We sell to schools, labs and small workshops from our catalogue, and they keep asking for a tracked robot chassis with proper suspension that they can build projects on. I'd like us to make one, about 2,000 a year. It sits in the middle of our price range: cost matters, but a class will drive it into table legs all term, and teachers must be able to repair it with hand tools. It runs indoors on hard floors and carpet, with dust but no water.

It has to fit a 300 x 300 mm contest start square, stand no more than 130 mm high with nothing on top, and weigh under 1.6 kg with its cells. It carries 5 kg on its top. With that load it should manage 0.2 m/s on the level, climb a 10 degree ramp, turn on the spot, and still have 8 mm of suspension travel left for cables and door strips. The top must stay free for the customer's own boards with M3 screws, for a standard hobby servo (40 x 20 mm body, screws 48 x 10 mm apart) and for a micro servo (23 x 12 mm body).

Power comes from two 18650 cells in series, 7.4 V, because everyone has those. Allow 20 W for normal driving with no accessories plugged in. The cells must come out without tools. I also want lights at the front, a distance signal from each side, a stop control that cuts both drives, and a controller that customers can program themselves over USB and use over Wi-Fi. How it's made, and by whom, is up to you.

## Design

I start with the loads. I allow 1.42 kg for the robot, so with 5 kg aboard it weighs 6.42 × 9.81 = 63 N. For losses in the tracks I assume 15% of the weight, which a test must confirm. On the 10 degree ramp the tracks then need 63 × (0.174 + 0.148) = 20 N, or 10 N a side. The top carries 50 N, and the suspension must keep 8 mm of travel with that load on.

**Where the drive sits**

The usual place for a sprocket is one end of the track, where about 130 degrees of wrap would engage five teeth. But there the motor shaft takes every knock from a table leg, and two motors across the rear block the way to the cells. I put the sprocket at mid-length in the top run, 82 mm up. The price is wrap: a taut track turns through only about 31 degrees there, against a tooth step of 25.7, so one or two teeth carry the pull. I therefore make the teeth long. Their tips stand at 23.5 mm radius and the pins run at 21.2 mm, so a link bears on the straight flank and not on the round tip.

Fourteen teeth at 9.45 mm pitch move 132 mm of track a turn. The ramp needs 10 N × 21.2 mm = 0.21 N·m a side. A 25 mm gearmotor with a 75:1 gearbox is rated at 0.29 N·m and 1.2 A. It turns at 150 rpm on 9 V, so about 123 rpm on 7.4 V. Level running takes 0.10 N·m, which costs some 16 rpm, and leaves 107 rpm or 0.24 m/s.

For turning on the spot, a short wide footprint helps. The tracks stand 218 mm apart and touch the floor over 129 mm. With a friction of 0.5, scrubbing adds 0.5 × 63 × 129 / (4 × 218) = 4.7 N a side. With the running losses that makes 0.20 N·m.

Each motor is 68.5 mm long with its encoder. Two lie tail to tail in the 154 mm between the side plates, with 17 mm to spare. The sprocket sits straight on the motor shaft through a coupling with two set screws. An outer bearing would relieve the shaft, but it needs a bracket outside the track. Without one, the 3.9 A current limit gives 0.8 N·m and a pull of 38 N, 28 mm out from where the shaft's flat begins. That is 1,060 N·mm on a section of 5.2 mm³, about 200 MPa in bending; at rated torque it is 74 MPa. The twist and the notch at the flat add to both, so this stays open: the shaft and its bearing need a life test and, if they fail, that outer bearing.

**Six arms in a 10 mm gap**

Fixed road wheels would be cheapest, but one wheel on a door strip would then lift the whole robot. Vertical slides would have to carry a wheel load 28 mm to one side, on guides open to grit. I choose trailing arms, three a side, each a flat bell crank with an extension spring. An arm 24.5 mm long swings 32 degrees, from 42 to 10 degrees below level, so the wheel rises 24.5 × (0.669 − 0.174) = 12.1 mm.

The spring has 1 mm wire and 20 coils of 6 mm, about 4 N/mm; the ramp asks for that much, as the list below shows. At the stop it is stretched 13 mm and pulls 52 N on a 20 mm lever, which holds 43 N at the wheel. That bends its hooks at some 1,600 MPa, and such wire breaks at about 2,200, so they need a life test. Full payload puts about 10 N on each wheel and uses 3 degrees, so 11.1 mm of rise is left. A pin on the short leg runs in a curved slot in the side plate, whose ends stop the arm.

Plate and track are 10 mm apart. The arm runs between a brass flange and a hardened washer, and the spring ends 1.3 mm short of the track. The arms are 2 mm stainless 304: the 43 N twists the leg by 1,204 N·mm, about 84 MPa, and 304 yields in shear at some 120.

All ten wheels are the same: two 37 mm aluminium discs on three brass standoffs, with two flanged bearings and a steel axle. At the idlers two 1.5 mm washers fill the 3 mm that flange and arm take elsewhere, so one axle serves both places. The idlers sit in slots with 4.5 mm of adjustment either way. Together these take up about 16 mm of track, so a worn track can lose a whole link.

**Track and frame**

An endless rubber belt would grip better, but a torn one can't be mended in class. I use 63 acetal links a side on 1.5 mm stainless pins. A short knurl grips in the outer knuckle alone, and a hand punch drives the pin out. Hard acetal is the weak point on smooth floors, since the ramp needs a friction of at least 0.18. The wheel discs also run over the openings for the teeth and dip about 0.3 mm at each link, which will be heard.

The frame is a deck and two side plates in 2 mm aluminium 5052. One folded channel would save four screws with their nuts, since the tray needs the other four anyway, but with separate plates I can build each side flat on the bench. I count on the deck alone to tie the sides together, and the tracks bear 218 mm apart, so 50 N in the middle gives 50 × 218 / 4 = 2,725 N·mm. The cut-outs leave 130 mm of width on the centre line, so the stress is 31 MPa, where 5052-H32 yields at some 190, and the sag 0.9 mm. In 1 mm sheet the sag would be about 7 mm.

Putting board and cells on the deck would use up what the customer is paying for. They go on a tray that hangs from the rear deck screws on four 50 mm pillars. That leaves 30 mm above the cells, enough to lift them and draw them out to the rear. A red rocker switch on the tray's rear panel cuts both drives. The board holds each motor to 3.9 A, has a 10 A fuse, blocks reversed cells, and carries an ESP32-S3 with USB-C and a relay that shorts the motors when the power is off. Motor current runs through two separate 0.5 mm² wires, because the encoder's plug is rated at only 2 A.

At 2,000 robots a year, deck, plates and tray are laser-cut and bent, with no dies to pay for. The 40,000 wheel discs, 12,000 arms and 8,000 sprocket discs justify press tools. Left and right arms share a blank, with the finger bent opposite ways. The 252,000 links are injection-moulded. Axles, bushes, spacers and couplings are turned. Motors, bearings, standoffs, lamps, switch, relay and cell holder are bought.

Assembly starts with the lamps in the deck. Each side gets its motor before the sprocket covers the motor screws, then wheels, arms and springs. Deck and sides are joined, the encoder leads plugged in and the tray screwed on from below. The tracks are wrapped on and closed with a last link and two pins, and the cells go in last.

**Against the brief**

- Size: met, 269 x 258 x 111 mm of the 300 x 300 x 130 allowed, and about 278 mm long with both idlers fully out.
- Mass: I budgeted 1.24 kg, but my estimate with tray, relay and cells is 1.42 kg. That is inside 1.6 kg; to be weighed.
- Payload of 5 kg: met by calculation for deck and springs; shaft life to be tested.
- Travel left under load: met by calculation on the level, with 11.1 mm and the load in the middle, but not shown on the ramp. The 10 degree ramp asks for more: the slope puts another 63 × 0.174 × 108 / (4 × 59) = 5 N on each of the two lowest wheels. The pull of the track adds about 10 × 0.5 = 5 N to each, because its taut run rises behind them at some 30 degrees. Springs of 2.5 N/mm would leave them about 4 mm. They must hold 63 / 6 + 5 + 5 = 20.5 N a wheel with 8 mm left. At that point my springs are stretched 5.8 mm and hold 5.8 × 4 × 20.5 / 21.2 = 22.4 N. The 1.9 N to spare is enough for a load whose centre stands 1.9 × 4 × 59 / (50 × 0.174) = 52 mm above the top. A taller one leaves less, about 7.4 mm at 100 mm, which is a miss, so I must ask how tall loads will be. The spare is also under a tenth and rests on assumed losses: track pull and spring rate must be measured, and a shortfall needs stiffer springs. The price is a harder ride: an arm moves only from 7 N up, and without payload a wheel carries 2.3 N. Even two wheels that hold up the whole empty robot carry only 1.42 × 9.81 / 2 = 7 N each, so without payload it crosses a door strip slowly much as if its wheels were fixed. That isn't proper suspension yet: light loads need a softer set of springs, which the model lacks.
- Speed: 0.24 m/s calculated, to be tested.
- Ramp and turning on the spot: the motors have the torque, 0.21 and 0.20 of 0.29 N·m; grip to be tested.
- Power: the motors take 2 × 1.2 × 7.4 = 17.8 W at rated load, which leaves 2 W for lamps, encoders, controller and the relay, whose coil takes 0.6 W; to be measured.
- Free top and servos: met, with one catch. The encoders lie 13 mm below the top at the standard servo's seat, so that servo needs 15 mm spacers, still to be added to the parts.
- Cells out without tools: met. Lights, distance signals, stop, USB and Wi-Fi are specified, but the board's circuit isn't in the model yet and must be laid out; Wi-Fi range under a metal deck is to be tested.
- Repair with hand tools: met for tracks, wheels, arms and springs. A bare motor would also need a soldering iron, because its two power wires are soldered on. We therefore sell spare motors with the whole lead fitted, up to the plug for the board, which makes them slightly dearer. They go on sale with the robot.
- Table legs: not shown. The front idlers take the knock 30 mm outside the side plates, whose bending must be worked out before a crash test.
- Price: not costed; parts and tools must be priced against the middle of our range.

I leave out dampers, so it will bounce at speed, and seals on the motors, so carpet fluff can reach them. A long run on carpet must show whether the encoder caps' openings need covers. There is no mechanical brake: with no signal the bridges short the motors, but with the power off only friction in the gears and tracks would hold it on a slope. A loaded robot could then run off down the ramp when someone presses the stop, so a relay on the board shorts both motors whenever the cells no longer feed them. Even without friction the ramp turns each sprocket with only 63 × 0.174 / 2 × 21.2 mm = 0.12 N·m. That is worth some 19 rpm, so the robot creeps at 0.04 m/s at most.

Rolling motors feed current back through the bridges, which could hold the relay open. Its coil therefore sits on the cells' side of a circuit that lets current through from the cells only. Before release this must be tried on the ramp with 5 kg aboard, once with the stop and once by pulling out the cells.

design.py (build123d, millimetres) builds the pieces and their assembly, and ends with product, the parts list, where each made piece names the folder of its shop programs. Its other words: bodies: what moves as one, the first standing still; joins: how the copies of a body hold; joints: a tree, each at 0 in the pose drawn; stops: copies that meet at the end of a range; loops: pins that close a linkage; couples: gears, screws, belts and cables; rolls: how it runs on the floor; springs: their two ends; cables: drawn only; order: each copy with the way it comes from, and how far; show: about six seconds of the product at work; along: threaded on before the wire is fixed; carries: the load of its use; yearly: how many are made in a year; spec: the ratings, loads, sizes and flows of such a product; drives: what moves each axis; tools: tool points with their payload; tolerances: datums, sizes and fits that matter, by piece. Part 1 of 2:

FILE: design.py
"""Suspended tracked robot chassis: x to the rear, y to the right, z up."""
from math import acos, asin, atan2, cos, degrees, dist, hypot, pi, radians, sin, tan

from build123d import *


# ---------------------------------------------------------------- sheet and screws
sheet, bend_r, edge_break = 2, 2, 0.3
m3_clear, m4_clear = 3.4, 4.3
cap_heads = {2: (3.8, 2, 1.5), 3: (5.5, 3, 2.5), 4: (7, 4, 3)}  # ISO 4762: head, height, key
pitches = {2: 0.4, 3: 0.5, 4: 0.7}
m2_washer, m3_washer, idler_washer = (2.2, 5, 0.3), (3.2, 7, 0.5), (4.3, 14, 1.5)
pivot_washer = (4.3, 9, 0.8)  # hardened: it takes the arm's tilt, against the rim of the bush's flange
sprocket_washer = pivot_washer  # it bridges the outer disc's hole round the spigot
lock_nuts = {3: (5.5, 2.4, 4), 4: (7, 3.2, 5)}  # ISO 10511: across flats, height of the hexagon, height in all
clinch_hole, clinch_shank, clinch_d, clinch_height = 4.2, 0.9, 6.3, 1.5  # self-clinching nut M3
# Steel screws in standoffs, axles, couplings and gearboxes are set with medium threadlocker

# ---------------------------------------------------------------- deck
deck_length, deck_width, deck_corner, deck_top = 200, 158, 10, 108
deck_under = deck_top - sheet
deck_screw_xs, deck_screw_y = (-63, -33, 33, 63), 71
flange_width, flange_length, flange_angle, flange_corner = 110, 23.5, 80, 7
flange_root = -deck_length / 2 - 0.5
lamp_y, lamp_drop, lamp_hole = 31, 11.5, 12.2
# Holes (x, y, d) and slots (x, y, length between centres, width, angle), by their symmetry.
holes_fourfold = [(90, 68, 3.6), (10, 71, 3.6), (56, 66, 3.6), (40, 66, 3.6), (56, 51.5, 3.6), (40, 51.5, 3.6),
                  (63, 46.5, 3.6), (33, 46.5, 3.6), (0, 46, 15)]
holes_twofold = [(-79, 43.5, 3.6), (-16, 43.5, 3.6), (-72, 33, 8), (-47.5, 38.5, 8), (36.5, 18.5, 2.8), (29, 11, 2.8),
                 (36.5, 11, 2.8), (43.5, 11, 2.8), (36.5, 3.7, 2.8), (58.5, 7.5, 3.6), (27.5, 0, 3.6), (43.5, 0, 2.8), (53.5, 0, 3.6),
                 (63.5, 0, 3.6), (77, 0, 13.5)]
holes_single = [(-63.5, 28, 2.8), (-63.5, 22, 2.8), (-15, 28, 2.8), (-15, 22, 2.8), (-63.5, -21.5, 2.8), (-15, -21.5, 2.8),
                (-58.5, -25, 2.8), (-37.5, -25, 2.8), (-30, -25, 2.8), (-22.5, -25, 2.8), (-38.5, -11.5, 2.8), (-50, 20, 2.8), (-22.5, 20, 2.8)]
slots_fourfold = [(82, 61, 18, 3.2, -45), (90, 0, 84, 3.4, 90), (0, 61.5, 19, 3.2, 0)]
slots_twofold = [(32.5, 35, 20, 3.2, 0), (-46, 0, 29, 3, 90)]
# Servo seats (x, length, width, notch offsets, notch width, distance between screws): standard and micro servo.
# The encoders lie 13 under the standard seat, so a servo stands there on 15 mm spacers.
servo_seats = [(8.5, 21, 41, (-5, 5), 3.4, 48), (-76.5, 12.5, 23.5, (0,), 3, 29)]

# ---------------------------------------------------------------- track
track_y, track_width, link_pitch = 109, 40, 9.45
knuckle_r, knuckle_gap, grouser_depth = 1.8, 0.25, 3
pin_d, pin_tight, pin_free, pin_length, pin_chamfer = 1.5, 1.52, 1.7, 39.6, 0.2
pin_knurl, knurl_lead = (1.62, 2.6), 0.3  # diameter and length; the pin slides in, grips in the outboard knuckle alone, and a punch drives it out
knurl_band, tight_band = (-0.02, 0.015), (-0.02, 0.045)  # under and over; the smallest knurl still grips in the largest bore
tight_knuckles = [(0, 1.9), (6.3, 13), (17.2, track_width / 2)]  # from and to, each side of the middle
free_knuckles = [(2.1, 6.1), (13.2, 17)]
web_depth, lug_depth, edge_notch = 0.7, 1.6, 1
gate_relief = 0.5  # the web stands back from the gate mark on the next link's middle knuckle
grouser_root, grouser_tip, grouser_wall = 2.6, 1.7, 1
rib_ys, rib_width, rib_length = (2.6, 7.3, 12.3), 0.9, 6.8
window_width, window_from = 3, 2.6
horn_y, horn_root, horn_tip, horn_height = 6.9, (4.6, 2), (2.8, 1.2), 4.5
link_count, link_bend, ground_overrun = 63, (-18, 50), 5.5  # links on each side, degrees a hinge allows, flat run past the end wheels

# ---------------------------------------------------------------- wheels
wheel_d, standoff_length, standoff_af, wheel_bolt_r = 37, 17, 4.7, 8.3
disc_y = (standoff_length + sheet) / 2
comma_wide, comma_narrow = (11.3, 38, 2.6), (13, 103, 1.5)  # ends of a slot: radius, angle, end radius
comma_outer_r, comma_inner_r = 13.6, 11
bearing_bore, bearing_d, bearing_width, bearing_flange = 4, 8, 3, (9.2, 0.6)  # MF84ZZ
bearing_ring_d, bearing_seat = 5.2, 7.99
axle_d, axle_journal, axle_foot = 6, 3.98, (8, 4)  # the foot is a hexagon for the spanner, across flats and length
wheel_float = 0.2  # the journal is this much long and the spacer this much short, so that no screw preloads the bearings
axle_tap, axle_end_tap = (4, 9, 11.5), (2, 7, 8.5)  # thread, its depth, depth drilled
spacer_d, spacer_bore = 5.2, 4.1
bearing_gap = standoff_length - 2 * bearing_flange[1]
spacer_length = bearing_gap - wheel_float
road_z = grouser_depth + knuckle_r + wheel_d / 2
front_idler, rear_idler, idler_slot = (-111, 51), (109.5, 52), 9  # the slots take up 16 mm of track each way

# ---------------------------------------------------------------- suspension
pivot_xs = (-75, -16, 43)
arm_length, arm_droop, arm_travel = 24.5, 42, 32
pivot_z = road_z + arm_length * sin(radians(arm_droop))
crank_length, crank_angle = 16.5, 86.5
arm_elbow_r, arm_foot_r, arm_tip_r = 8.5, 6, 4.5
finger_root, finger_neck, finger_head = 6, (3, 1.4), (4, 1.6)  # width and length; the finger bends clear of the arm and its head passes the loop
stop_pin_d, stop_pin_length, stop_slot = 4, 3.5, 4.8  # the pin runs in a slot of the side plate
rivet_d, rivet_hole, rivet_head = 3, 3.1, 4.3  # the pin's shoulder bears on the arm, and its shank is riveted flush in a countersink
bush_d, bush_bore, bush_flange, arm_bore, arm_float = 6.45, 4.1, (16, 1), 6.5, 0.2
neck_band = 0.03  # on the length of the bush's neck, so that an arm of the thickest sheet stays free
anchor_offset, anchor_d = (36.5, 20), 4
anchor_length, anchor_neck = 10, (2.8, 1.6)
spring_d, spring_wire, spring_coils, spring_free = 6, 1, 20, 30  # with 5 kg aboard a wheel carries 10 N on the level and 20 N on the ramp, and 43 N at its stop

# ---------------------------------------------------------------- drive
sprocket_at, sprocket_teeth = (0, 82), 14
tooth_root_r, tooth_end_r, tooth_base, tooth_fillet = 18.85, 1.25, 3.8, 0.8
tooth_tip_r = 23.5
sprocket_bolt_r = 11
sprocket_window = [(9.8, -24), (15.6, -30), (16.4, -10), (16.4, 10), (15.6, 30), (9.8, 24), (9.4, 0)]  # radius, angle
coupling_d, coupling_flat, coupling_gap = 12, 5, 3.5
spigot_d, spigot_flat, spigot_length = 7, 2.8, 1.8  # each disc sits on a flat of the coupling, so their teeth stand in line
hub_play, flat_play = 0.15, 0.1  # in the discs' holes
coupling_bore, coupling_tap, set_screw_zs, set_screw_length = (4, 11), (4, 13, 16), (2.8, 7), 4
# 25 mm gearmotor: two M3 holes 17 apart, 7 mm boss, 4 mm shaft with a flat of 3.5.
gearbox_d, gearbox_length, can_d, can_length, cap_length = 25, 23, 24.4, 30.8, 14.7
motor_bolts, motor_boss, motor_thread_depth = 17, (7, 2.5), 6
shaft_d, shaft_length, shaft_flat, shaft_flat_length, gear_ratio = 4, 14.5, 3.5, 10.5, 75
rotor_shaft_d, armature, can_wall, magnet_disc, encoder_gap, encoder_board = 2, (15, 14), 0.8, (12, 3.5), 1, 1.2
cap_wall, cap_opening, encoder_socket_x, tag_y, tag_length = 1, 18, 7.5, 8.5, 2
can_stake, stake_drop, stake_angles = (3.5, 1.6, 0.4), 4, (35, 145, 215, 325)  # dents that hold the field magnets: width, length, depth

# ---------------------------------------------------------------- side plate
plate_out = deck_width / 2
plate_in = plate_out - sheet
tab_from, tab_to, tab_width, tab_corner, notch_z = 22, 72, 15, 3, 98.5
tab_notch = 7  # clears a nut under each deck hole that the tab would cover
plate_top = deck_under - sheet - bend_r
# Corners (x, z, radius), from the front tab round the lower edge to the rear tab.
plate_edge = [(-tab_to, 98, 2), (-93, 79.5, 40), (-123, 69, 20), (-125, 44, 11), (-79, 28.5, 60), (-41, 45.5, 17), (-15, 27, 17),
              (15, 45, 25), (42, 27, 13), (69, 45.5, 55), (122, 40.5, 10), (124, 67, 19), (93, 79.5, 40), (tab_to, 98, 2)]
plate_window = [(79, 66, 0.7), (61, 86.5, 1), (44, 86.5, 1), (33, 83, 1), (31, 73.5, 1), (39, 76, 1), (50, 72, 1), (56.5, 78, 1)]

# ---------------------------------------------------------------- lamps
bezel_d, bezel_mouth, bezel_height, bezel_thread, bezel_shank = 15.2, 14.2, 7, 12, 8
ring_d, ring_height, lamp_nut, led_d, led_legs = 18.8, 1.4, (14, 4), 8, 8
led_rim = (9, -3, -1.5)  # diameter, from and to; caught in the bezel

# ---------------------------------------------------------------- electrics, on a tray under the rear of the deck
# The tray hangs on the four rear deck screws. Every hole of the deck stays free, with 30 mm between it and the cells.
tray_sheet, tray_front, tray_notch, tray_rear, tray_half, tray_corner = 1.5, 23, 44, 101, 66.5, 3  # the notch lies under the antenna and the plugs
ear_width, pillar_af, pillar_length, pillar_thread = 9, 5, 50, 10
panel_width, panel_height, panel_root, switch_rise = 36, 34, tray_rear + 0.5, 22.5  # the stop's panel is bent up at the rear edge
# Snap-in rocker switch, 21 x 15: cut-out, body with its depth, bezel with its height.
switch_cutout, switch_body, switch_bezel, switch_terminal = (19.2, 13), (19, 12.7, 11), (21, 15, 2), (4.8, 0.8, 6)
switch_rocker, switch_barb, terminal_pitch = (16.6, 10, 1, 3), (0.5, 5, 4), 7  # the rocker's low and high end; a barb's height, width and length
board_at, board_size, board_corner, board_thickness, board_spacer = (70.5, -23), (60, 84), 3, 1.6, (3.2, 6, 5)
board_holes = [(25.5, -37.5), (25.5, 8), (4, 37.5), (-13, -13.5)]
holder_at, holder_size, holder_floor, holder_seat = (62, 44), (41, 77, 21), 3, 2  # the screws' heads lie 1 under the cells
holder_wall, contact_height = 1.2, 1
cell_d, cell_length, cell_bay, cell_xs = 18.4, 65, 18.7, (-10, 10)  # two 18650 cells
# Connectors: width, height, depth of the socket; wall; how far the plug stands out.
motor_connector, battery_connector = (13.1, 7.4, 9.9, 0.8, 8), (15.8, 8.5, 15.4, 0.8, 5)  # Micro-Fit 3.0, six poles; JST VH 3.96, four poles
encoder_connector, lamp_connector = (13.9, 4.8, 6, 0.6, 2.5), (5.9, 4.5, 6, 0.6, 2.5)  # JST PH 2.0, six and two poles
plug_grip, contact_rivet = 0.04, (2, 4, 0.6)  # rivet: shank, head, height of the head
mouth_x, motor_socket_ys, battery_socket_y = 0.5 - board_size[0] / 2, (-2, 33), 15.5  # these face forward, at the board's edge
lamp_sockets, socket_peg = [(11.5, -8), (11.5, 35)], (3, 4.6)  # those face up; the peg's hole, and how far it lies behind the mouth
battery_pins = (1.7, 13.45, 3.96)  # their holes, how far they lie behind the mouth, and their pitch
relay_at, relay_size = (2, -27), (12.7, 29, 15.7)  # the stop's relay, on the board
relay_pins = (1.3, 7.5, (-12.5, 2.5, 7.5, 12.5))  # their holes, the distance between the two rows, and the places in a row

# ---------------------------------------------------------------- worked out
arm_in = plate_out + bush_flange[1]
arm_out = arm_in + sheet
bearing_out = standoff_length / 2 - bearing_flange[1] + bearing_width
axle_shoulder = track_y - bearing_out - arm_out
axle_length = axle_shoulder + 2 * bearing_out + wheel_float
coupling_from = plate_out + coupling_gap
coupling_length = track_y + standoff_length / 2 - coupling_from
coupling_end = coupling_length + spigot_length
coupling_flat_from = track_y - standoff_length / 2 - sheet - 1.5 - coupling_from
spring_y, spring_r = arm_out + bend_r + finger_neck[1] / 2, (spring_d - spring_wire) / 2
bush_top = bush_flange[1] + sheet + arm_float
can_end = -gearbox_length - can_length
magnet_z = can_end - encoder_gap - encoder_board - 1
tray_top = deck_under - sheet - pillar_length
tray_under = tray_top - tray_sheet
board_z, cell_z = tray_top + board_spacer[2], holder_floor + cell_d / 2
free_bore_x = link_pitch - (pin_free - pin_d) / 2  # the pin lies against the far side of its bore, so that a pulled track has the sprocket's pitch
tooth_step = 360 / sprocket_teeth
pin_circle_r = link_pitch / 2 / sin(pi / sprocket_teeth)
UP = (Align.CENTER, Align.CENTER, Align.MIN)
DOWN = (Align.CENTER, Align.CENTER, Align.MAX)


def polar(r, angle, centre=(0, 0)):
    return centre[0] + r * cos(radians(angle)), centre[1] + r * sin(radians(angle))


def heading(a, b):
    return degrees(atan2(b[1] - a[1], b[0] - a[0]))


def meet(a, ra, b, rb):
    """The point ra from a and rb from b, left of the line from a to b."""
    d = dist(a, b)
    return polar(ra, heading(a, b) + degrees(acos((ra ** 2 + d ** 2 - rb ** 2) / (2 * ra * d))), a)


def mirrored(rows, fourfold=False):
    """Rows (x, y, ...) with their mirror images; a slot's angle is mirrored with it."""
    out = {}
    for x, y, *rest in rows:
        for sx in (1, -1) if fourfold else (1,):
            for sy in (1, -1):
                out.setdefault((sx * x, sy * y), (*rest[:2], rest[2] * sx * sy) if len(rest) == 3 else rest)
    return [(*at, *rest) for at, rest in out.items()]


foot_at, crank_at = polar(arm_length, -arm_droop), polar(crank_length, crank_angle)
finger_z = crank_at[1] + arm_tip_r - finger_neck[0] / 2
road_wheels = [(x + foot_at[0], road_z) for x in pivot_xs]
anchors = [(x + anchor_offset[0], pivot_z + anchor_offset[1]) for x in pivot_xs]
deck_screws = [(x, side * deck_screw_y) for side in (-1, 1) for x in deck_screw_xs]
pillars, deck_nuts = [at for at in deck_screws if at[0] > 0], [at for at in deck_screws if at[0] < 0]
board_screws = [(board_at[0] + x, board_at[1] + y) for x, y in board_holes]
holder_screws = [(holder_at[0], holder_at[1] + x) for x in cell_xs]


# ================================================================ sketches
def rounded(corners):
    """A closed outline through corners (x, y, radius)."""
    ends = []
    for before, (x, y, r), after in zip(corners[-1:] + corners, corners, corners[1:] + corners[:1]):
        a, b = heading((x, y), before), heading((x, y), after)
        turn = (b - a + 180) % 360 - 180
        back = r / tan(radians(abs(turn) / 2))
        ends.append((polar(back, a, (x, y)), polar(back, b, (x, y)), r if turn > 0 else -r))
    with BuildSketch() as outline:
        with BuildLine():
            for (start, end, r), (following, _, _) in zip(ends, ends[1:] + ends[:1]):
                if r:
                    RadiusArc(start, end, r)
                Line(end, following)
        make_face()
    return outline.sketch


def lever(a, ra, b, rb):
    """Two round ends and the tangents between them."""
    along, lean = heading(a, b), degrees(acos((ra - rb) / dist(a, b)))
    with BuildSketch() as outline:
        with BuildLine():
            ThreePointArc(polar(ra, along + lean, a), polar(ra, along + 180, a), polar(ra, along - lean, a))
            Line(polar(ra, along - lean, a), polar(rb, along - lean, b))
            ThreePointArc(polar(rb, along - lean, b), polar(rb, along, b), polar(rb, along + lean, b))
            Line(polar(rb, along + lean, b), polar(ra, along + lean, a))
        make_face()
    return outline.sketch


def bend_section(angle, thickness=sheet):
    """A bend about the origin, from the +y axis toward +x."""
    with BuildSketch() as section:
        with BuildLine():
            inner = CenterArc((0, 0), bend_r, 90 - angle, angle)
            outer = CenterArc((0, 0), bend_r + thickness, 90 - angle, angle)
            Line(inner @ 0, outer @ 0)
            Line(inner @ 1, outer @ 1)
        make_face()
    return section.sketch


def turned(profile):
    """A solid of revolution about z from (radius, z) corners."""
    with BuildPart() as part:
        with BuildSketch(Plane.XZ):
            Polygon(*profile, align=None)
        revolve(axis=Axis.Z)
    return part.part


def deck_sketch():
    with BuildSketch() as top:
        RectangleRounded(deck_length, deck_width, deck_corner)
        with Locations((flange_root, 0)):
            Rectangle(deck_corner, flange_width, align=(Align.MIN, Align.CENTER))
        for x, y, d in mirrored(holes_fourfold, True) + mirrored(holes_twofold) + holes_single:
            with Locations((x, y)):
                Circle(d / 2, mode=Mode.SUBTRACT)
        with Locations(deck_screws):
            Circle(m3_clear / 2, mode=Mode.SUBTRACT)
        for x, y, length, width, angle in mirrored(slots_fourfold, True) + mirrored(slots_twofold):
            with Locations((x, y)):
                SlotCenterToCenter(length, width, rotation=angle, mode=Mode.SUBTRACT)
        for x, length, width, offsets, notch, screws in servo_seats:
            with Locations((x, 0)):
                Rectangle(length, width, mode=Mode.SUBTRACT)
            with Locations([(x + offset, 0) for offset in offsets]):
                SlotCenterToCenter(screws, notch, rotation=90, mode=Mode.SUBTRACT)
    return top.sketch


def flange_sketch():
    """The lamp flange, from the end of its bend along +x."""
    half = flange_width / 2
    with BuildSketch() as flange:
        add(rounded([(0, -half, 0), (flange_length, -half, flange_corner), (flange_length, half, flange_corner), (0, half, 0)]))
        with Locations((lamp_drop, -lamp_y), (lamp_drop, lamp_y)):
            Circle(lamp_hole / 2, mode=Mode.SUBTRACT)
    return flange.sketch


def plate_sketch():
    notch_r = plate_top - notch_z - 0.5
    play = degrees((stop_slot - stop_pin_d) / 2 / crank_length)
    with BuildSketch() as wall:
        add(rounded([(-tab_to, plate_top, 0), *plate_edge, (tab_to, plate_top, 0), (tab_from, plate_top, 0),
                     (tab_from, notch_z, notch_r), (-tab_from, notch_z, notch_r), (-tab_from, plate_top, 0)]))
        add(rounded(plate_window), mode=Mode.SUBTRACT)
        add(rounded([(-x, z, r) for x, z, r in plate_window[::-1]]), mode=Mode.SUBTRACT)
        with Locations(front_idler, rear_idler):  # the idlers slide to tension the track
            SlotCenterToCenter(idler_slot, m4_clear, mode=Mode.SUBTRACT)
        with Locations(sprocket_at):
            Circle(motor_boss[0] / 2 + 0.15, mode=Mode.SUBTRACT)
            with GridLocations(motor_bolts, 0, 2, 1):
                Circle(m3_clear / 2, mode=Mode.SUBTRACT)
        for x in pivot_xs:
            with Locations((x, pivot_z)):
                Circle(m4_clear / 2, mode=Mode.SUBTRACT)
            with BuildLine(mode=Mode.PRIVATE):
                path = CenterArc((x, pivot_z), crank_length, crank_angle + play, arm_travel - 2 * play)
            SlotArc(path, stop_slot, mode=Mode.SUBTRACT)  # its ends stop the arm
    return wall.sketch


def tab_sketch():
    """Both tabs of a side plate, from the end of their bend along +y."""
    flat = tab_width - sheet - bend_r
    with BuildSketch() as tabs:
        for a, b in ((-tab_to, -tab_from), (tab_from, tab_to)):
            add(rounded([(a, 0, 0), (b, 0, 0), (b, flat, tab_corner), (a, flat, tab_corner)]))
        covered = [(x, plate_in - bend_r - y) for x, y, _ in mirrored(holes_fourfold, True) if y > plate_out - tab_width and tab_from < abs(x) < tab_to]
        with Locations([(x, y + tab_notch / 2) for x, y in covered]):
            SlotCenterToCenter(tab_notch, tab_notch, rotation=90, mode=Mode.SUBTRACT)
    return tabs.sketch


def tray_sketch():
    half, r, step = ear_width / 2, tray_corner, holder_at[1] - holder_size[0] / 2 - 1
    ear_end, (front_ear, _), (rear_ear, _) = deck_screw_y + half, *pillars[:2]
    right = [(tray_rear, tray_half, r), *[corner for x in (rear_ear, front_ear) for corner in (
        (x + half, tray_half, 2), (x + half, ear_end, r), (x - half, ear_end, r), (x - half, tray_half, 2))]]
    left = [(x, -y, radius) for x, y, radius in right[-2::-1]]
    front = [(tray_front, tray_half, r), (tray_front, step, r), (tray_notch, step, r), (tray_notch, ear_width - tray_half, r), (front_ear - half, -tray_half + 3, r)]
    with BuildSketch() as tray:
        add(rounded(right + front + left))
        with Locations((panel_root, 0)):
            Rectangle(r, panel_width, align=(Align.MAX, Align.CENTER))
        with Locations(pillars):
            Circle(m3_clear / 2, mode=Mode.SUBTRACT)
    return tray.sketch


def panel_sketch():
    """The stop's panel, from the end of its bend along +x."""
    half = panel_width / 2
    with BuildSketch() as panel:
        add(rounded([(0, -half, 0), (panel_height, -half, tray_corner), (panel_height, half, tray_corner), (0, half, 0)]))
        with Locations((switch_rise, 0)):
            Rectangle(*switch_cutout, rotation=90, mode=Mode.SUBTRACT)
    return panel.sketch


def arm_sketch():
    with BuildSketch() as arm:
        add(lever((0, 0), arm_elbow_r, foot_at, arm_foot_r))
        add(lever((0, 0), arm_elbow_r, crank_at, arm_tip_r))
        with Locations((crank_at[0], finger_z)):
            Rectangle(finger_root - crank_at[0], finger_neck[0], align=(Align.MIN, Align.CENTER))
    return arm.sketch


def finger_sketch():
    """The spring's finger, from the end of its bend along +x; the head keeps the loop on."""
    (neck, a), (head, b) = finger_neck, finger_head
    side = [(0, -neck / 2, 0), (a, -neck / 2, 0.3), (a, -head / 2, 0.5), (a + b, -head / 2, 0.9)]
    return rounded(side + [(x, -y, r) for x, y, r in side[::-1]])


def comma_sketch():
    """One slot of a wheel disc: a wide and a narrow end, joined by tangent arcs."""
    a, ra, b, rb = polar(*comma_wide[:2]), comma_wide[2], polar(*comma_narrow[:2]), comma_narrow[2]
    outer, inner = meet(a, comma_outer_r - ra, b, comma_outer_r - rb), meet(a, comma_inner_r + ra, b, comma_inner_r + rb)
    p, q = (polar(comma_outer_r, heading(outer, end), outer) for end in (a, b))
    s, r = (polar(comma_inner_r, heading(inner, end), inner) for end in (a, b))
    with BuildSketch() as slot:
        with BuildLine():
            RadiusArc(p, q, -comma_outer_r)
            ThreePointArc(q, polar(rb, heading(outer, b) + 90, b), r)
            RadiusArc(r, s, comma_inner_r)
            ThreePointArc(s, polar(ra, heading(outer, a) - 90, a), p)
        make_face()
    return slot.sketch


def sprocket_sketch():
    end = (tooth_tip_r - tooth_end_r, 0)
    with BuildSketch() as disc:
        Circle(tooth_root_r)
        with PolarLocations(0, sprocket_teeth):
            add(lever((tooth_root_r - 1, 0), tooth_base / 2, end, tooth_end_r))
        fillet([v for v in disc.vertices() if abs(hypot(v.X, v.Y) - tooth_root_r) < 0.01], tooth_fillet)
        with PolarLocations(0, 3, start_angle=60):
            add(rounded([(*polar(r, angle), 0.8) for r, angle in sprocket_window]), mode=Mode.SUBTRACT)
        with PolarLocations(sprocket_bolt_r, 3):
            Circle(m3_clear / 2, mode=Mode.SUBTRACT)
    return disc.sketch


# ================================================================ made pieces
def flange_plane(depth=0):
    """The flange's outer face, in the deck's coordinates; x runs down it and z out of it."""
    x, z = polar(bend_r + sheet - depth, 90 + flange_angle, (flange_root, -bend_r))
    down, out = polar(1, 180 + flange_angle), polar(1, 90 + flange_angle)
    return Plane((x, 0, z), x_dir=(down[0], 0, down[1]), z_dir=(out[0], 0, out[1]))


def make_deck():
    with BuildPart() as deck:
        extrude(deck_sketch(), sheet)
        extrude(Plane((flange_root, 0, -bend_r), x_dir=(-1, 0, 0), z_dir=(0, 1, 0)) * bend_section(flange_angle), flange_width / 2, both=True)
        with BuildSketch(flange_plane(sheet)):
            add(flange_sketch())
        extrude(amount=sheet)
    return deck.part


def panel_plane():
    """The outer face of the stop's panel, in the tray's coordinates; x runs up it and z out of it."""
    return Plane((panel_root + bend_r + tray_sheet, 0, tray_sheet + bend_r), x_dir=(0, 0, 1), z_dir=(1, 0, 0))


def make_tray():
    """x and y as on the robot, z = 0 is the underside."""
    with BuildPart() as tray:
        extrude(tray_sketch(), tray_sheet)
        extrude(Plane((panel_root, 0, tray_sheet + bend_r), x_dir=(1, 0, 0), z_dir=(0, 1, 0)) * bend_section(90, tray_sheet), panel_width / 2, both=True)
        with BuildSketch(panel_plane()):
            add(panel_sketch())
        extrude(amount=-tray_sheet)
        with Locations(board_screws + holder_screws):
            Hole(clinch_hole / 2)
    return tray.part


def make_left_side_plate():
    """x as on the robot, y is the height, z = 0 is the inner face."""
    with BuildPart() as plate:
        with BuildSketch():
            add(plate_sketch())
        extrude(amount=sheet)
        with Locations(anchors):
            Hole(anchor_d / 2)
        with BuildSketch(*[Plane((x, plate_top, -bend_r), x_dir=(0, 1, 0), z_dir=(1, 0, 0)) for x in (-tab_to, tab_from)]):
            add(bend_section(90))
        extrude(amount=tab_to - tab_from)
        under = Plane((0, plate_top + bend_r, -bend_r), x_dir=(1, 0, 0), z_dir=(0, 1, 0))
        with BuildSketch(under):
            add(tab_sketch())
            with Locations([(x, plate_in - bend_r - deck_screw_y) for x in deck_screw_xs]):
                Circle(m3_clear / 2, mode=Mode.SUBTRACT)
        extrude(amount=sheet)
    return plate.part


def make_right_side_plate():
    with BuildPart() as plate:
        mirror(make_left_side_plate(), Plane.XY)
    return plate.part


def make_left_arm():
    """The pivot is the origin, z = 0 is the inner face."""
    with BuildPart() as arm:
        with BuildSketch():
            add(arm_sketch())
            with Locations(foot_at):
                Circle(m4_clear / 2, mode=Mode.SUBTRACT)
        extrude(amount=sheet)
        centre = (finger_root, finger_z, sheet + bend_r)
        with BuildSketch(Plane(centre, x_dir=(1, 0, 0), z_dir=(0, 1, 0))):
            add(bend_section(90))
        extrude(amount=finger_neck[0] / 2, both=True)
        with BuildSketch(Plane(centre, x_dir=(0, 0, 1), z_dir=(1, 0, 0)).offset(bend_r)):
            add(finger_sketch())
        extrude(amount=sheet)
        Hole(arm_bore / 2)
        with Locations((*crank_at, sheet)):
            CounterSinkHole(rivet_hole / 2, rivet_head / 2, counter_sink_angle=90)
    return arm.part


def make_right_arm():
    with BuildPart() as arm:
        mirror(make_left_arm(), Plane.XY)
    return arm.part


def make_stop_pin():
    """As riveted; its shoulder is z = 0, on the arm's inner face."""
    r, shank, head, edge = stop_pin_d / 2, rivet_hole / 2, rivet_head / 2, edge_break
    return turned([(0, -stop_pin_length), (r - edge, -stop_pin_length), (r, edge - stop_pin_length), (r, 0), (shank, 0),
                   (shank, sheet - head + shank), (head, sheet), (0, sheet)])


def make_pivot_bush():
    """Clamped to the plate; the arm runs on it between the flange and the washer."""
    top, edge = bush_top, edge_break
    return turned([(bush_bore / 2, 0), (bush_flange[0] / 2, 0), (bush_flange[0] / 2, bush_flange[1]), (bush_d / 2, bush_flange[1]),
                   (bush_d / 2, top - edge), (bush_d / 2 - edge, top), (bush_bore / 2, top)])


def make_wheel_disc():
    with BuildPart() as disc:
        with BuildSketch():
            Circle(wheel_d / 2)
            with PolarLocations(0, 3):
                add(comma_sketch(), mode=Mode.SUBTRACT)
            with PolarLocations(wheel_bolt_r, 3):
                Circle(m3_clear / 2, mode=Mode.SUBTRACT)
        extrude(amount=sheet)
        Hole(bearing_seat / 2)
    return disc.part


def make_axle():
    edge = edge_break
    with BuildPart() as axle:
        add(hexagon(*axle_foot, 0))
        add(turned([(0, 0), (axle_d / 2, 0), (axle_d / 2, axle_shoulder - edge), (axle_d / 2 - edge, axle_shoulder),
                    (axle_journal / 2, axle_shoulder), (axle_journal / 2, axle_length - edge), (axle_journal / 2 - edge, axle_length), (0, axle_length)]))
        for face, (d, depth, drilled) in ((Plane.YX, axle_tap), (Plane.XY.offset(axle_length), axle_end_tap)):
            with Locations(face):
                CounterBoreHole((d - pitches[d]) / 2, d / 2, depth, drilled)
    return axle.part


def make_bearing_spacer():
    with BuildPart() as spacer:
        Cylinder(spacer_d / 2, spacer_length, align=UP)
        Hole(spacer_bore / 2)
    return spacer.part


def flatted_hole(d, flat):
    """The flat takes the torque from the coupling, and clocks the disc."""
    with BuildSketch() as hole:
        Circle((d + hub_play) / 2)
        with Locations((flat + flat_play, 0)):
            Rectangle(d, d, align=(Align.MIN, Align.CENTER), mode=Mode.SUBTRACT)
    return hole.sketch


def make_outer_sprocket_disc():
    with BuildPart() as disc:
        extrude(sprocket_sketch(), sheet)
        extrude(flatted_hole(spigot_d, spigot_flat), sheet, mode=Mode.SUBTRACT)
    return disc.part


def make_inner_sprocket_disc():
    with BuildPart() as disc:
        extrude(sprocket_sketch(), sheet)
        extrude(flatted_hole(coupling_d, coupling_flat), sheet, mode=Mode.SUBTRACT)
    return disc.part


def make_coupling():
    with BuildPart() as coupling:
        Cylinder(coupling_d / 2, coupling_length, align=UP)
        chamfer(coupling.edges().filter_by(GeomType.CIRCLE), edge_break)
        Cylinder(spigot_d / 2, coupling_end, align=UP)
        chamfer(coupling.edges().sort_by(Axis.Z)[-1], edge_break)
        with Locations((coupling_flat, 0, coupling_flat_from), (spigot_flat, 0, coupling_length)):
            Box(coupling_d, coupling_d, coupling_length, align=(Align.MIN, Align.CENTER, Align.MIN), mode=Mode.SUBTRACT)
        with Locations(Plane.YX):
            Hole(coupling_bore[0] / 2, coupling_bore[1])
        d, depth, drilled = coupling_tap
        with Locations(Plane.XY.offset(coupling_end)):
            CounterBoreHole((d - pitches[d]) / 2, d / 2, depth, drilled)
        with Locations([Plane.YZ.shift_origin((0, 0, z)) for z in set_screw_zs]):
            Cylinder(3 / 2, coupling_d, align=UP, mode=Mode.SUBTRACT)
    return coupling.part


def both_sides(spans):
    return [(-b, b) if a == 0 else (a, b) for a, b in spans] + [(-b, -a) for a, b in spans if a]


def link_blank():
    """A link without its pin holes: the tight hinge on the y axis, the free one a pitch along x, the tread toward -z."""
    web_from, web_to, half = knuckle_r + knuckle_gap, link_pitch - knuckle_r - knuckle_gap, track_width / 2
    bridge = grouser_wall - grouser_depth
    with BuildPart() as link:
        with Locations((web_from, 0, -web_depth)):
            Box(web_to - web_from, track_width, web_depth + knuckle_r, align=(Align.MIN, Align.CENTER, Align.MIN))
        for a, b in both_sides(tight_knuckles):
            with BuildSketch(Plane.XZ.offset(-b)):
                Circle(knuckle_r)
                Polygon((0, bridge), (grouser_root / 2, bridge), (window_from, -web_depth), (window_from, knuckle_r), (0, knuckle_r), align=None)
                Polygon((0, 0), (-knuckle_r, 0), (-grouser_root / 2, bridge), (0, bridge), align=None)
            extrude(amount=b - a)
        for a, b in both_sides(free_knuckles):
            with BuildSketch(Plane.XZ.offset(-b)):
                with Locations((link_pitch, 0)):
                    Circle(knuckle_r)
                Polygon((link_pitch / 2, -web_depth), (link_pitch, -knuckle_r), (link_pitch, knuckle_r), (link_pitch / 2, knuckle_r), align=None)
            extrude(amount=b - a)
        with BuildSketch(Plane.XZ):  # the grouser bridges the next link's knuckles
            Polygon((-grouser_tip / 2, -grouser_depth), (grouser_tip / 2, -grouser_depth), (grouser_root / 2, bridge), (-grouser_root / 2, bridge), align=None)
        extrude(amount=half, both=True)
        lug = half - tight_knuckles[-1][0]
        with Locations([(0, side * (half - lug / 2), -lug_depth) for side in (-1, 1)]):
            Box(web_to, lug, lug_depth, align=(Align.MIN, Align.CENTER, Align.MIN))
        with BuildSketch(Plane.YZ):  # the grouser runs out toward both edges
            for side in (-1, 1):
                Polygon(*[(side * (half - lug), -grouser_depth), (side * half, -grouser_depth), (side * half, bridge)][::side], align=None)
        extrude(amount=grouser_root, both=True, mode=Mode.SUBTRACT)
        with BuildSketch(*[Plane.XZ.offset(side * y) for y in rib_ys for side in (-1, 1)]):
            Polygon((web_from, -web_depth), (web_from, bridge), (rib_length, -web_depth - 0.4), (rib_length, -web_depth), align=None)
        extrude(amount=rib_width / 2, both=True)
        with BuildSketch():
            with Locations([(window_from, side * disc_y) for side in (-1, 1)]):  # windows for the sprocket's teeth
                Rectangle(link_pitch, window_width, align=(Align.MIN, Align.CENTER))
            with Locations([(web_to - edge_notch, side * half) for side in (-1, 1)]):
                Rectangle(link_pitch, 2 * lug, align=(Align.MIN, Align.CENTER))
            with Locations((web_to - gate_relief, 0)):
                Rectangle(link_pitch, 2 * free_knuckles[0][0], align=(Align.MIN, Align.CENTER))
        extrude(amount=grouser_depth, both=True, mode=Mode.SUBTRACT)
        for side in (-1, 1):  # guide horns run between the discs of the wheels
            for z, size in ((knuckle_r, horn_root), (knuckle_r + horn_height, horn_tip)):
                with BuildSketch(Plane.XY.offset(z)):
                    with Locations((link_pitch / 2, side * horn_y)):
                        Rectangle(*size)
            loft()
    return link.part


def make_track_link():
    with BuildPart() as link:
        add(link_blank())
        for x, d in ((0, pin_tight), (free_bore_x, pin_free)):
            with Locations(Plane.XZ.shift_origin((x, 0, 0))):
                Cylinder(d / 2, track_width, mode=Mode.SUBTRACT)
    return link.part


def make_track_pin():
    with BuildPart() as pin:
        Cylinder(pin_d / 2, pin_length)
        with Locations((0, 0, pin_length / 2)):
            Cylinder(pin_knurl[0] / 2, pin_knurl[1] - knurl_lead, align=DOWN)
        ends = pin.edges().filter_by(GeomType.CIRCLE).sort_by(Axis.Z)
        chamfer([ends[0], ends[-1]], pin_chamfer)
        with Locations((0, 0, pin_length / 2 - pin_knurl[1] + knurl_lead)):
            Cone(pin_d / 2, pin_knurl[0] / 2, knurl_lead, align=DOWN)
    return pin.part


def make_driver_board():
    with BuildPart() as board:
        with BuildSketch():
            RectangleRounded(*board_size, board_corner)
            with Locations(board_holes):
                Circle(board_spacer[0] / 2, mode=Mode.SUBTRACT)
            with Locations([(mouth_x + socket_peg[1], y) for y in motor_socket_ys]):
                Circle(socket_peg[0] / 2, mode=Mode.SUBTRACT)
            with Locations((mouth_x + battery_pins[1], battery_socket_y)), GridLocations(0, battery_pins[2], 1, 4):
                Circle(battery_pins[0] / 2, mode=Mode.SUBTRACT)
            with Locations([(relay_at[0] + s * relay_pins[1] / 2, relay_at[1] + y) for s in SIDES for y in relay_pins[2]]):
                Circle(relay_pins[0] / 2, mode=Mode.SUBTRACT)
        extrude(amount=board_thickness)
    return board.part


def make_spring():
    with BuildPart() as spring:
        with BuildLine(Plane.XZ) as loop:
            Line((spring_r, 2 * spring_r), (spring_r, spring_r))
            CenterArc((0, spring_r), spring_r, 0, -230)
        with BuildSketch(Plane.XY.offset(2 * spring_r)):
            with Locations((spring_r, 0)):
                Circle(0.48 * spring_wire)
        sweep(path=loop.wire())
        mirror(about=Plane.XY.offset(spring_fitted / 2))
        with BuildSketch(Plane.XY.offset(2 * spring_r - spring_wire / 2)):
            Circle(spring_d / 2)
            Circle(spring_d / 2 - spring_wire, mode=Mode.SUBTRACT)
        extrude(amount=spring_fitted - 4 * spring_r + spring_wire)
        Box(2 * spring_d, 2 * spring_d, spring_fitted, align=UP, mode=Mode.INTERSECT)
    return spring.part


# ================================================================ bought pieces
def cap_screw(d, length):
    head, height, key = cap_heads[d]
    with BuildPart() as screw:
        add(turned([(0, -length), (0.38 * d, -length), (d / 2, 0.12 * d - length), (d / 2, 0), (head / 2, 0), (head / 2, 0.9 * height),
                    (head / 2 - 0.1 * height, height), (0, height)]))
        with BuildSketch(Plane.XY.offset(height)):
            RegularPolygon(key / 2, 6, major_radius=False)
        extrude(amount=-0.55 * height, mode=Mode.SUBTRACT)
    return screw.part


def washer(bore, d, thickness):
    return turned([(bore / 2, 0), (d / 2, 0), (d / 2, thickness), (bore / 2, thickness)])


def hexagon(af, height, thread):
    with BuildPart() as nut:
        with BuildSketch():
            RegularPolygon(af / 2, 6, major_radius=False)
        extrude(amount=height)
        corner = 0.1 * af
        add(turned([(thread / 2, 0), (af / 2, 0), (af / 2 + corner, 0.6 * corner), (af / 2 + corner, height - 0.6 * corner), (af / 2, height),
                    (thread / 2, height)]), mode=Mode.INTERSECT)
    return nut.part


def make_lock_nut(d):
    af, flats, height = lock_nuts[d]
    with BuildPart() as nut:
        add(hexagon(af, flats, d))
        add(turned([(d / 2, flats), (0.47 * af, flats), (0.47 * af, height - 0.5), (0.4 * af, height), (d / 2, height)]))
    return nut.part


def make_clinch_nut():
    return turned([(1.5, -clinch_shank), (clinch_hole / 2, -clinch_shank), (clinch_hole / 2, 0), (clinch_d / 2, 0), (clinch_d / 2, clinch_height), (1.5, clinch_height)])


def make_standoff():
    return hexagon(standoff_af, standoff_length, 3)


def make_tray_pillar():
    with BuildPart() as pillar:
        add(hexagon(pillar_af, pillar_length, 0))
        with Locations(Plane.YX, Plane.XY.offset(pillar_length)):
            Hole(3 / 2, pillar_thread)
    return pillar.part


def make_set_screw():
    with BuildPart() as screw:
        add(turned([(0, -set_screw_length), (1.15, -set_screw_length), (1.5, 0.35 - set_screw_length), (1.5, 0), (0, 0)]))
        with BuildSketch():
            RegularPolygon(0.75, 6, major_radius=False)
        extrude(amount=-2, mode=Mode.SUBTRACT)
    return screw.part


def make_anchor_pin():
    r, neck, middle, half = anchor_d / 2, anchor_neck[0] / 2, spring_y - plate_in, anchor_neck[1] / 2
    return turned([(0, 0), (r - edge_break, 0), (r, edge_break), (r, middle - half - 0.3), (neck, middle - half + 0.3), (neck, middle + half - 0.3),
                   (r, middle + half + 0.3), (r, anchor_length - 0.5), (r - 0.7, anchor_length), (0, anchor_length)])


def make_bearing_outer():
    """The outer ring with its shields; the flange stands on z = 0."""
    r, race, shield = bearing_d / 2, bearing_d / 2 - 0.6, bearing_ring_d / 2 + 0.04
    return turned([(race, 0), (bearing_flange[0] / 2, 0), (bearing_flange[0] / 2, bearing_flange[1]), (r, bearing_flange[1]), (r, bearing_width),
                   (race, bearing_width), (race, bearing_width - 0.3), (shield, bearing_width - 0.3), (shield, 0.3), (race, 0.3)])


def make_bearing_inner():
    return washer(bearing_bore, bearing_ring_d, bearing_width)


def make_gearbox():
    """Its face is z = 0, the shaft points along +z."""
    with BuildPart() as gearbox:
        Cylinder(gearbox_d / 2, gearbox_length, align=DOWN)
        Cylinder(motor_boss[0] / 2, motor_boss[1], align=UP)
        for z in (-3, 3 - gearbox_length):  # seams of the sleeve
            with Locations((0, 0, z)):
                add(washer(gearbox_d - 0.5, gearbox_d + 1, 0.3), mode=Mode.SUBTRACT)
        Hole(shaft_d / 2 + 0.02)
        with GridLocations(motor_bolts, 0, 2, 1):
            Hole(3 / 2, motor_thread_depth)
    return gearbox.part


def make_output_shaft():
    with BuildPart() as shaft:
        with Locations((0, 0, shaft_length)):
            Cylinder(shaft_d / 2, shaft_length + gearbox_length / 2, align=DOWN)
        chamfer(shaft.edges().sort_by(Axis.Z)[-1], 0.3)
        with Locations((shaft_flat - shaft_d / 2, 0, shaft_length)):
            Box(shaft_d, shaft_d, shaft_flat_length, align=(Align.MIN, Align.CENTER, Align.MAX), mode=Mode.SUBTRACT)
    return shaft.part


def make_motor_can():
    """With its field magnets and end bell."""
    r, bore, room, front = can_d / 2, rotor_shaft_d / 2 + 0.02, armature[0] / 2 + 0.3, -gearbox_length
    width, length, depth = can_stake
    with BuildPart() as can:
        add(turned([(bore, front), (r - can_wall, front), (r, front - can_wall), (r, can_end), (bore, can_end), (bore, can_end + 3),
                    (r - can_wall, can_end + 3), (r - can_wall, front - 19), (room, front - 19), (room, front - 4), (r - can_wall, front - 4),
                    (r - can_wall, front - 2), (bore, front - 2)]))
        with Locations([Rot(0, 0, angle) * Pos(r, 0, front - stake_drop) for angle in stake_angles]):
            Box(2 * depth, width, length, mode=Mode.SUBTRACT)
    return can.part


def make_motor_rotor():
    r, core, front = rotor_shaft_d / 2, armature[0] / 2, -gearbox_length
    tip, tail = -gearbox_length / 2 - 0.5, magnet_z - magnet_disc[1]
    return turned([(0, tip), (r, tip), (r, front - 2.1), (2, front - 2.1), (core, front - 4.5), (core, front - 4.5 - armature[1]), (3, front - 22),
                   (3, can_end + 3.1), (r, can_end + 3.1), (r, tail), (0, tail)])


def make_encoder_board():
    """The round board on the motor's tags, with its two Hall sensors; z = 0 faces the motor."""
    with BuildPart() as board:
        Cylinder(can_d / 2 - cap_wall, encoder_board, align=DOWN)
        Hole(2)
        with Locations((0, 0, encoder_gap)), GridLocations(0, 2 * tag_y, 1, 2):
            Box(2, 0.5, encoder_gap + encoder_board + tag_length, align=DOWN)
        with Locations((0, 0, -encoder_board)), PolarLocations(magnet_disc[0] / 2 + 1.5, 2, -45, 180):
            Box(1.5, 4, 4.5, align=DOWN)
    return board.part


def make_encoder_cap():
    r = can_d / 2
    with BuildPart() as cap:
        add(turned([(0, -cap_length), (r - 0.5, -cap_length), (r + 0.6, 1.1 - cap_length), (r + 0.6, 2), (r, 2), (r, 0), (r - cap_wall + 0.1, 0),
                    (r - cap_wall + 0.1, cap_wall - cap_length), (0, cap_wall - cap_length)]))
        with Locations((0, 0, -encoder_gap - encoder_board - encoder_connector[1])):  # the opening for the socket and the motor's two wires
            Box(can_d, cap_opening, cap_length, align=(Align.MAX, Align.CENTER, Align.MIN), mode=Mode.SUBTRACT)
    return cap.part


def socket(width, height, depth, wall, _):
    """It stands on z = 0 with its mouth at x = 0, facing +x; the notch is its key."""
    with BuildPart() as part:
        Box(depth, width, height, align=(Align.MAX, Align.CENTER, Align.MIN))
        with Locations((0, 0, wall)):
            Box(depth - 2, width - 2 * wall, height - 2 * wall, align=(Align.MAX, Align.CENTER, Align.MIN), mode=Mode.SUBTRACT)
            Box(depth / 2, width / 4, height, align=(Align.MAX, Align.CENTER, Align.MIN), mode=Mode.SUBTRACT)
    return part.part


def plug(width, height, depth, wall, out):
    with BuildPart() as part:
        with Locations((2 - depth, 0, wall)):
            Box(depth - 2 + out, width - 2 * wall + plug_grip, height - 2 * wall, align=(Align.MIN, Align.CENTER, Align.MIN))
        with Locations((-depth / 2, 0, wall)):
            Box(depth / 2 + out, width / 4, height - wall, align=(Align.MIN, Align.CENTER, Align.MIN))
    return part.part


def make_cell_holder():
    """It stands on z = 0 with the cells along y; its walls spring round them."""
    with BuildPart() as holder:
        Box(*holder_size, align=UP)
        with BuildSketch(Plane.XZ):
            with Locations([(x, holder_floor + cell_bay / 2) for x in cell_xs]):
                Circle(cell_bay / 2)
                Rectangle(cell_d - 0.6, holder_size[2], align=(Align.CENTER, Align.MIN))
        extrude(amount=holder_size[1] / 2 - holder_wall, both=True, mode=Mode.SUBTRACT)
        with Locations([(x, 0, holder_seat) for x in cell_xs]):
            Cylinder(3.5, holder_size[2], align=UP, mode=Mode.SUBTRACT)
            CounterSinkHole(m3_clear / 2, 3.36, counter_sink_angle=90)
        with Locations([Plane.XZ.shift_origin((x, 0, cell_z)) for x in cell_xs]):
            Hole(contact_rivet[0] / 2)
        for x in cell_xs:  # finger openings
            with Locations((x * 2, 0, cell_z - 2)):
                Box(6, 26, holder_size[2], align=UP, mode=Mode.SUBTRACT)
    return holder.part


def make_stop_switch():
    """z = 0 is the panel's outer face; a barb at each end springs out behind it."""
    (length, _, depth), (high, wide, long) = switch_body, switch_barb
    with BuildPart() as switch:
        Box(*switch_body, align=DOWN)
        Box(*switch_bezel, align=UP)
        with Locations((0, 0, switch_bezel[2])):
            Box(*switch_rocker[:2], switch_bezel[2], align=DOWN, mode=Mode.SUBTRACT)
        with BuildSketch(Plane.XZ):
            for s in SIDES:
                Polygon(*[(s * length / 2, -tray_sheet), (s * length / 2, -tray_sheet - long), (s * (length / 2 + high), -tray_sheet)][::s], align=None)
        extrude(amount=wide / 2, both=True)
        with Locations((0, 0, -depth)), GridLocations(terminal_pitch, 0, 2, 1):
            Box(*switch_terminal, rotation=(0, 0, 90), align=DOWN)
    return switch.part


def make_stop_rocker():
    """Switched on; a push on its high end cuts the supply."""
    (length, width, low, high), top = switch_rocker, switch_bezel[2]
    with BuildPart() as rocker:
        with BuildSketch(Plane.XZ):
            Polygon((-length / 2, 0), (length / 2, 0), (length / 2, top + high), (0, top + low), (-length / 2, top + low), align=None)
        extrude(amount=width / 2, both=True)
    return rocker.part

def make_stop_relay():
    """It stands on z = 0, the board's upper face."""
    with BuildPart() as relay:
        Box(*relay_size, align=UP)
    return relay.part


def make_cell():
    r = cell_d / 2
    return turned([(0, 0), (r - 0.4, 0), (r, 0.5), (r, 63.3), (r - 0.4, 63.8), (3.3, 63.8), (3.3, cell_length), (0, cell_length)])


def riveted_contact(profile):
    """A contact on z = 0, riveted through the holder's end wall behind it."""
    shank, head, height = contact_rivet
    return turned([(0, -holder_wall - height), (head / 2, -holder_wall - height), (head / 2, -holder_wall), (shank / 2, -holder_wall), (shank / 2, 0), *profile])


def make_contact_spring():
    length = holder_size[1] - 2 * holder_wall - cell_length - contact_height
    return riveted_contact([(4.5, 0), (3, length), (2.3, length), (3.7, 0.6), (0, 0.6)])


def make_contact():
    return riveted_contact([(3, 0), (3, contact_height), (0, contact_height)])


def make_countersunk_screw():
    with BuildPart() as screw:
        add(turned([(0, -5), (1.2, -5), (1.5, -4.7), (1.5, -1.86), (3.36, 0), (0, 0)]))
        with BuildSketch():
            RegularPolygon(1, 6, major_radius=False)
        extrude(amount=-1.3, mode=Mode.SUBTRACT)
    return screw.part


def make_led():
    """z = 0 is the flange's outer face."""
    back = ring_height - bezel_shank
    with BuildPart() as led:
        with Locations((0, 0, back)):
            Cylinder(led_d / 2, bezel_shank + bezel_height - 0.5, align=UP)
        fillet(led.edges().sort_by(Axis.Z)[-1], led_d / 2 - 0.2)
        with Locations((0, 0, led_rim[1])):
            Cylinder(led_rim[0] / 2, led_rim[2] - led_rim[1], align=UP)
        with Locations((0, 0, back)), GridLocations(0, 2.5, 1, 2):
            Box(0.5, 0.5, led_legs, align=DOWN)
    return led.part


def make_lamp_bezel():
    top, r = ring_height + bezel_height, led_d / 2
    back, (rim, low, high) = ring_height - bezel_shank, led_rim
    return turned([(r, back), (bezel_thread / 2, back), (bezel_thread / 2, ring_height), (bezel_d / 2, ring_height), (bezel_mouth / 2, top),
                   (bezel_mouth / 2 - 0.8, top), (r, ring_height + 2), (r, high), (rim / 2, high), (rim / 2, low), (r, low)])


# ================================================================ the track's path
def track_circles(front_sag, rear_sag):
    """What the pins run round, from the sprocket forward: (centre, radius). The two top runs sag, with a negative radius."""
    seated = hypot(wheel_d / 2 + knuckle_r, link_pitch / 2) + 0.05
    front, rear = front_sag + 0.001, rear_sag + 0.001
    return [(sprocket_at, pin_circle_r), (meet(front_idler, seated + front, sprocket_at, pin_circle_r + front), -front_sag), (front_idler, seated),
            ((road_wheels[0][0] - ground_overrun, grouser_depth + seated), seated),
            ((road_wheels[-1][0] + ground_overrun, grouser_depth + seated), seated),
            (rear_idler, seated), (meet(sprocket_at, pin_circle_r + rear, rear_idler, seated + rear), -rear_sag)]


def track_pins(front_sag, rear_sag, travel):
    """The pins of one track, and the first one again, after it has run on by some millimetres from the top of the sprocket."""
    circles, way = track_circles(front_sag, rear_sag), 180
    stretches = []  # centre, radius, heading at the start, length of the arc, length of the straight after it
    for (a, ra), (b, rb) in zip(circles * 2, (circles * 2)[1:]):
        leave = heading(a, b) - degrees(asin((rb - ra) / dist(a, b)))
        turn = (leave - way + 180) % 360 - 180
        stretches.append((a, ra, way, ra * radians(turn), (dist(a, b) ** 2 - (rb - ra) ** 2) ** 0.5))
        way = leave

    def point(s):
        for centre, r, start, arc, straight in stretches:
            if s <= arc + straight:
                now = start + degrees(min(s, arc) / r)
                return polar(max(s - arc, 0), now, polar(r, now - 90, centre))
            s -= arc + straight

    pins = [point(travel)]
    for _ in range(link_count):
        for _ in range(6):
            travel += link_pitch - dist(pins[-1], point(travel))
        pins.append(point(travel))
    return pins


def closed_track(travel, front_sag=None):
    """The radius to which the top runs sag, or the rear one alone, so that the last link meets the first; and the pins."""
    low, high = 200, 5000
    for _ in range(24):
        sag = (low + high) / 2
        chain = track_pins(front_sag or sag, sag, travel)
        short = abs((heading(chain[-1], chain[0]) - heading(chain[0], chain[1]) + 180) % 360 - 180) < 90
        low, high = (sag, high) if short else (low, sag)
    return sag, chain


def link_headings(pins):
    return [heading(a, b) for a, b in zip(pins, pins[1:])]


def hinge_bends(pins):
    """How far each link is turned against the one before it."""
    ways = link_headings(pins)
    return [(b - a + 180) % 360 - 180 for a, b in zip(ways, ways[1:])]


lead = pin_circle_r * radians(tooth_step)  # link 1 is the first that has left the sprocket
sag_r, pins = closed_track(lead)


# ================================================================ places
SIDES = (-1, 1)  # left, right
FLIP = Rot(180, 0, 0)


def outward(side, at, y, turn=0):
    """A place on an axis across the robot, z pointing away from its middle."""
    return Plane((at[0], side * y, at[1]), x_dir=(-side, 0, 0), z_dir=(0, side, 0)).location * Rot(0, 0, turn)


def upright(side, at, y):
    """The place of a handed sheet piece."""
    return Pos(at[0], side * y, at[1]) * Rot(90, 0, 0)


def along(a, b):
    way = Vector(b) - Vector(a)
    return Plane(a, x_dir=way.cross(Vector(0, 1, 0)), z_dir=way).location


def spring_ends(side, x):
    """One loop lies on the front corners of the finger, the other in the neck of the anchor pin."""
    eye = spring_r - spring_wire / 2
    finger = finger_root + bend_r + (eye ** 2 - (finger_neck[0] / 2) ** 2) ** 0.5 - 0.05
    return ((x + finger - spring_r, side * spring_y, pivot_z + finger_z),
            (x + anchor_offset[0] + anchor_neck[0] / 2 + spring_wire / 2, side * spring_y, pivot_z + anchor_offset[1]))


spring_fitted = round(dist(*spring_ends(1, 0)), 2)
wheel_names = ("front idler", "front road wheel", "middle road wheel", "rear road wheel", "rear idler")
wheel_centres = [front_idler, *road_wheels, rear_idler]
wheel_turns = {-1: (33, 105, 55, 58, 8), 1: (60, 76, 108, 68, 62)}
sprocket_turns = {-1: 2 * tooth_step, 1: 5 * tooth_step}
wheels = [outward(s, at, track_y, turn) for s in SIDES for at, turn in zip(wheel_centres, wheel_turns[s])]
axles = [outward(s, at, arm_out) for s in SIDES for at in wheel_centres]
sprockets = [outward(s, sprocket_at, track_y, sprocket_turns[s]) for s in SIDES]
couplings = [outward(s, sprocket_at, coupling_from, sprocket_turns[s]) for s in SIDES]
motors = [outward(s, sprocket_at, plate_in, 90 - 90 * s) for s in SIDES]
pivots = [outward(s, (x, pivot_z), plate_out) for s in SIDES for x in pivot_xs]
idlers = [outward(s, at, plate_in) for s in SIDES for at in (front_idler, rear_idler)]
lamps = [Pos(0, 0, deck_under) * flange_plane().location * Pos(lamp_drop, y, 0) for y in (lamp_y, -lamp_y)]
links = [Pos(x, s * track_y, z) * Rot(0, -way, 0) for s in SIDES for (x, z), way in zip(pins, link_headings(pins))]
board_place = Pos(*board_at, board_z)
holder_place = Pos(*holder_at, tray_top) * Rot(0, 0, 90)
switch_place = Pos(0, 0, tray_under) * panel_plane().location * Pos(switch_rise, 0, 0) * Rot(0, 0, 90)
cells = [holder_place * Pos(x, 0, cell_z) * Rot(90 * s, 0, 0) for s, x in zip(SIDES, cell_xs)]
*motor_mouths, battery_mouth = [board_place * Pos(mouth_x, y, board_thickness) * Rot(0, 0, 180) for y in (*motor_socket_ys, battery_socket_y)]
lamp_mouths = [board_place * Pos(x + lamp_connector[1] / 2, y, board_thickness + lamp_connector[2]) * Rot(0, -90, 0) for x, y in lamp_sockets]
encoder_sockets = [at * Pos(-encoder_socket_x - encoder_connector[2], 0, can_end - encoder_gap - encoder_board) * Rot(0, 180, 0) for at in motors]


def bolts(r, z):
    return [Rot(0, 0, 120 * k) * Pos(r, 0, z) for k in range(3)]


def disc_screws(r):
    return [face * place for face in (FLIP, Location()) for place in bolts(r, standoff_length / 2 + sheet)]


def lift(z):
    return Pos(0, 0, z)


if __name__ == "__main__":
    disc, standoff, axle, spacer, bush = make_wheel_disc(), make_standoff(), make_axle(), make_bearing_spacer(), make_pivot_bush()
    bearing_outer, bearing_inner, link, pin, spring = make_bearing_outer(), make_bearing_inner(), make_track_link(), make_track_pin(), make_spring()
    left_arm, right_arm, stop_pin, lock_nut, nut = make_left_arm(), make_right_arm(), make_stop_pin(), make_lock_nut(4), make_lock_nut(3)
    inner_disc, outer_disc, coupling, set_screw = make_inner_sprocket_disc(), make_outer_sprocket_disc(), make_coupling(), make_set_screw()
    gearbox, shaft, can, rotor = make_gearbox(), make_output_shaft(), make_motor_can(), make_motor_rotor()
    encoder, cap, magnet = make_encoder_board(), make_encoder_cap(), washer(rotor_shaft_d, *magnet_disc)
    bezel, led, ring, bezel_nut = make_lamp_bezel(), make_led(), washer(lamp_hole, ring_d, ring_height), hexagon(*lamp_nut, bezel_thread)
    cell, contact, button, holder_screw = make_cell(), make_contact_spring(), make_contact(), make_countersunk_screw()
    m2x6, m3x6, m3x8, m3x10, m4x10, m4x12 = (cap_screw(*size) for size in ((2, 6), (3, 6), (3, 8), (3, 10), (4, 10), (4, 12)))
    anchor_pin, clinch_nut, pillar = make_anchor_pin(), make_clinch_nut(), make_tray_pillar()
    bay_end = holder_size[1] / 2 - holder_wall
    assembly = Compound(children=[
        lift(deck_under) * make_deck(),  # Deck-1
        upright(-1, (0, 0), plate_in) * make_left_side_plate(),  # Left side plate-1
        upright(1, (0, 0), plate_in) * make_right_side_plate(),  # Right side plate-1
        *[Pos(x, y, deck_top) * m3x10 for x, y in deck_screws],  # Deck screw
        *[Pos(x, y, deck_under - sheet) * FLIP * nut for x, y in deck_nuts],  # Deck nut
        *[at * bezel for at in lamps],  # Lamp bezel
        *[at * ring for at in lamps],  # Lamp ring
        *[at * led for at in lamps],  # LED
        *[at * lift(-sheet) * FLIP * bezel_nut for at in lamps],  # Lamp nut
        *[at * gearbox for at in motors],  # Gearbox
        *[at * can for at in motors],  # Motor can
        *[at * rotor for at in motors],  # Motor rotor
        *[at * lift(magnet_z) * FLIP * magnet for at in motors],  # Encoder magnet
        *[at * lift(can_end - encoder_gap) * encoder for at in motors],  # Encoder board
        *[at * lift(can_end) * cap for at in motors],  # Encoder cap
        *[at * socket(*encoder_connector) for at in encoder_sockets],  # Encoder socket
        *[at * plug(*encoder_connector) for at in encoder_sockets],  # Encoder plug
        *[outward(s, sprocket_at, plate_in, sprocket_turns[s]) * shaft for s in SIDES],  # Output shaft
        *[at * Pos(s * motor_bolts / 2, 0, sheet) * m3x6 for at in motors for s in SIDES],  # Motor screw
        *[at * coupling for at in couplings],  # Coupling
        *[at * Pos(shaft_flat - shaft_d / 2 + set_screw_length, 0, z) * Rot(0, 90, 0) * set_screw for at in couplings for z in set_screw_zs],  # Set screw
        *[at * lift(-standoff_length / 2 - sheet) * inner_disc for at in sprockets],  # Inner sprocket disc
        *[at * lift(standoff_length / 2) * outer_disc for at in sprockets],  # Outer sprocket disc
        *[at * lift(standoff_length / 2 + sheet) * washer(*sprocket_washer) for at in sprockets],  # Sprocket washer
        *[at * lift(standoff_length / 2 + sheet + sprocket_washer[2]) * m4x12 for at in sprockets],  # Sprocket screw
        *[at * lift(z) * disc for at in wheels for z in (-standoff_length / 2 - sheet, standoff_length / 2)],  # Wheel disc
        *[at * place * standoff for at in wheels for place in bolts(wheel_bolt_r, -standoff_length / 2)],  # Standoff
        *[at * place * standoff for at in sprockets for place in bolts(sprocket_bolt_r, -standoff_length / 2)],  # Standoff
        *[at * place * m3x8 for at in wheels for place in disc_screws(wheel_bolt_r)],  # Disc screw
        *[at * place * m3x8 for at in sprockets for place in disc_screws(sprocket_bolt_r)],  # Disc screw
        *[at * face * lift(bearing_gap / 2) * bearing_outer for at in wheels for face in (FLIP, Location())],  # Bearing outer ring
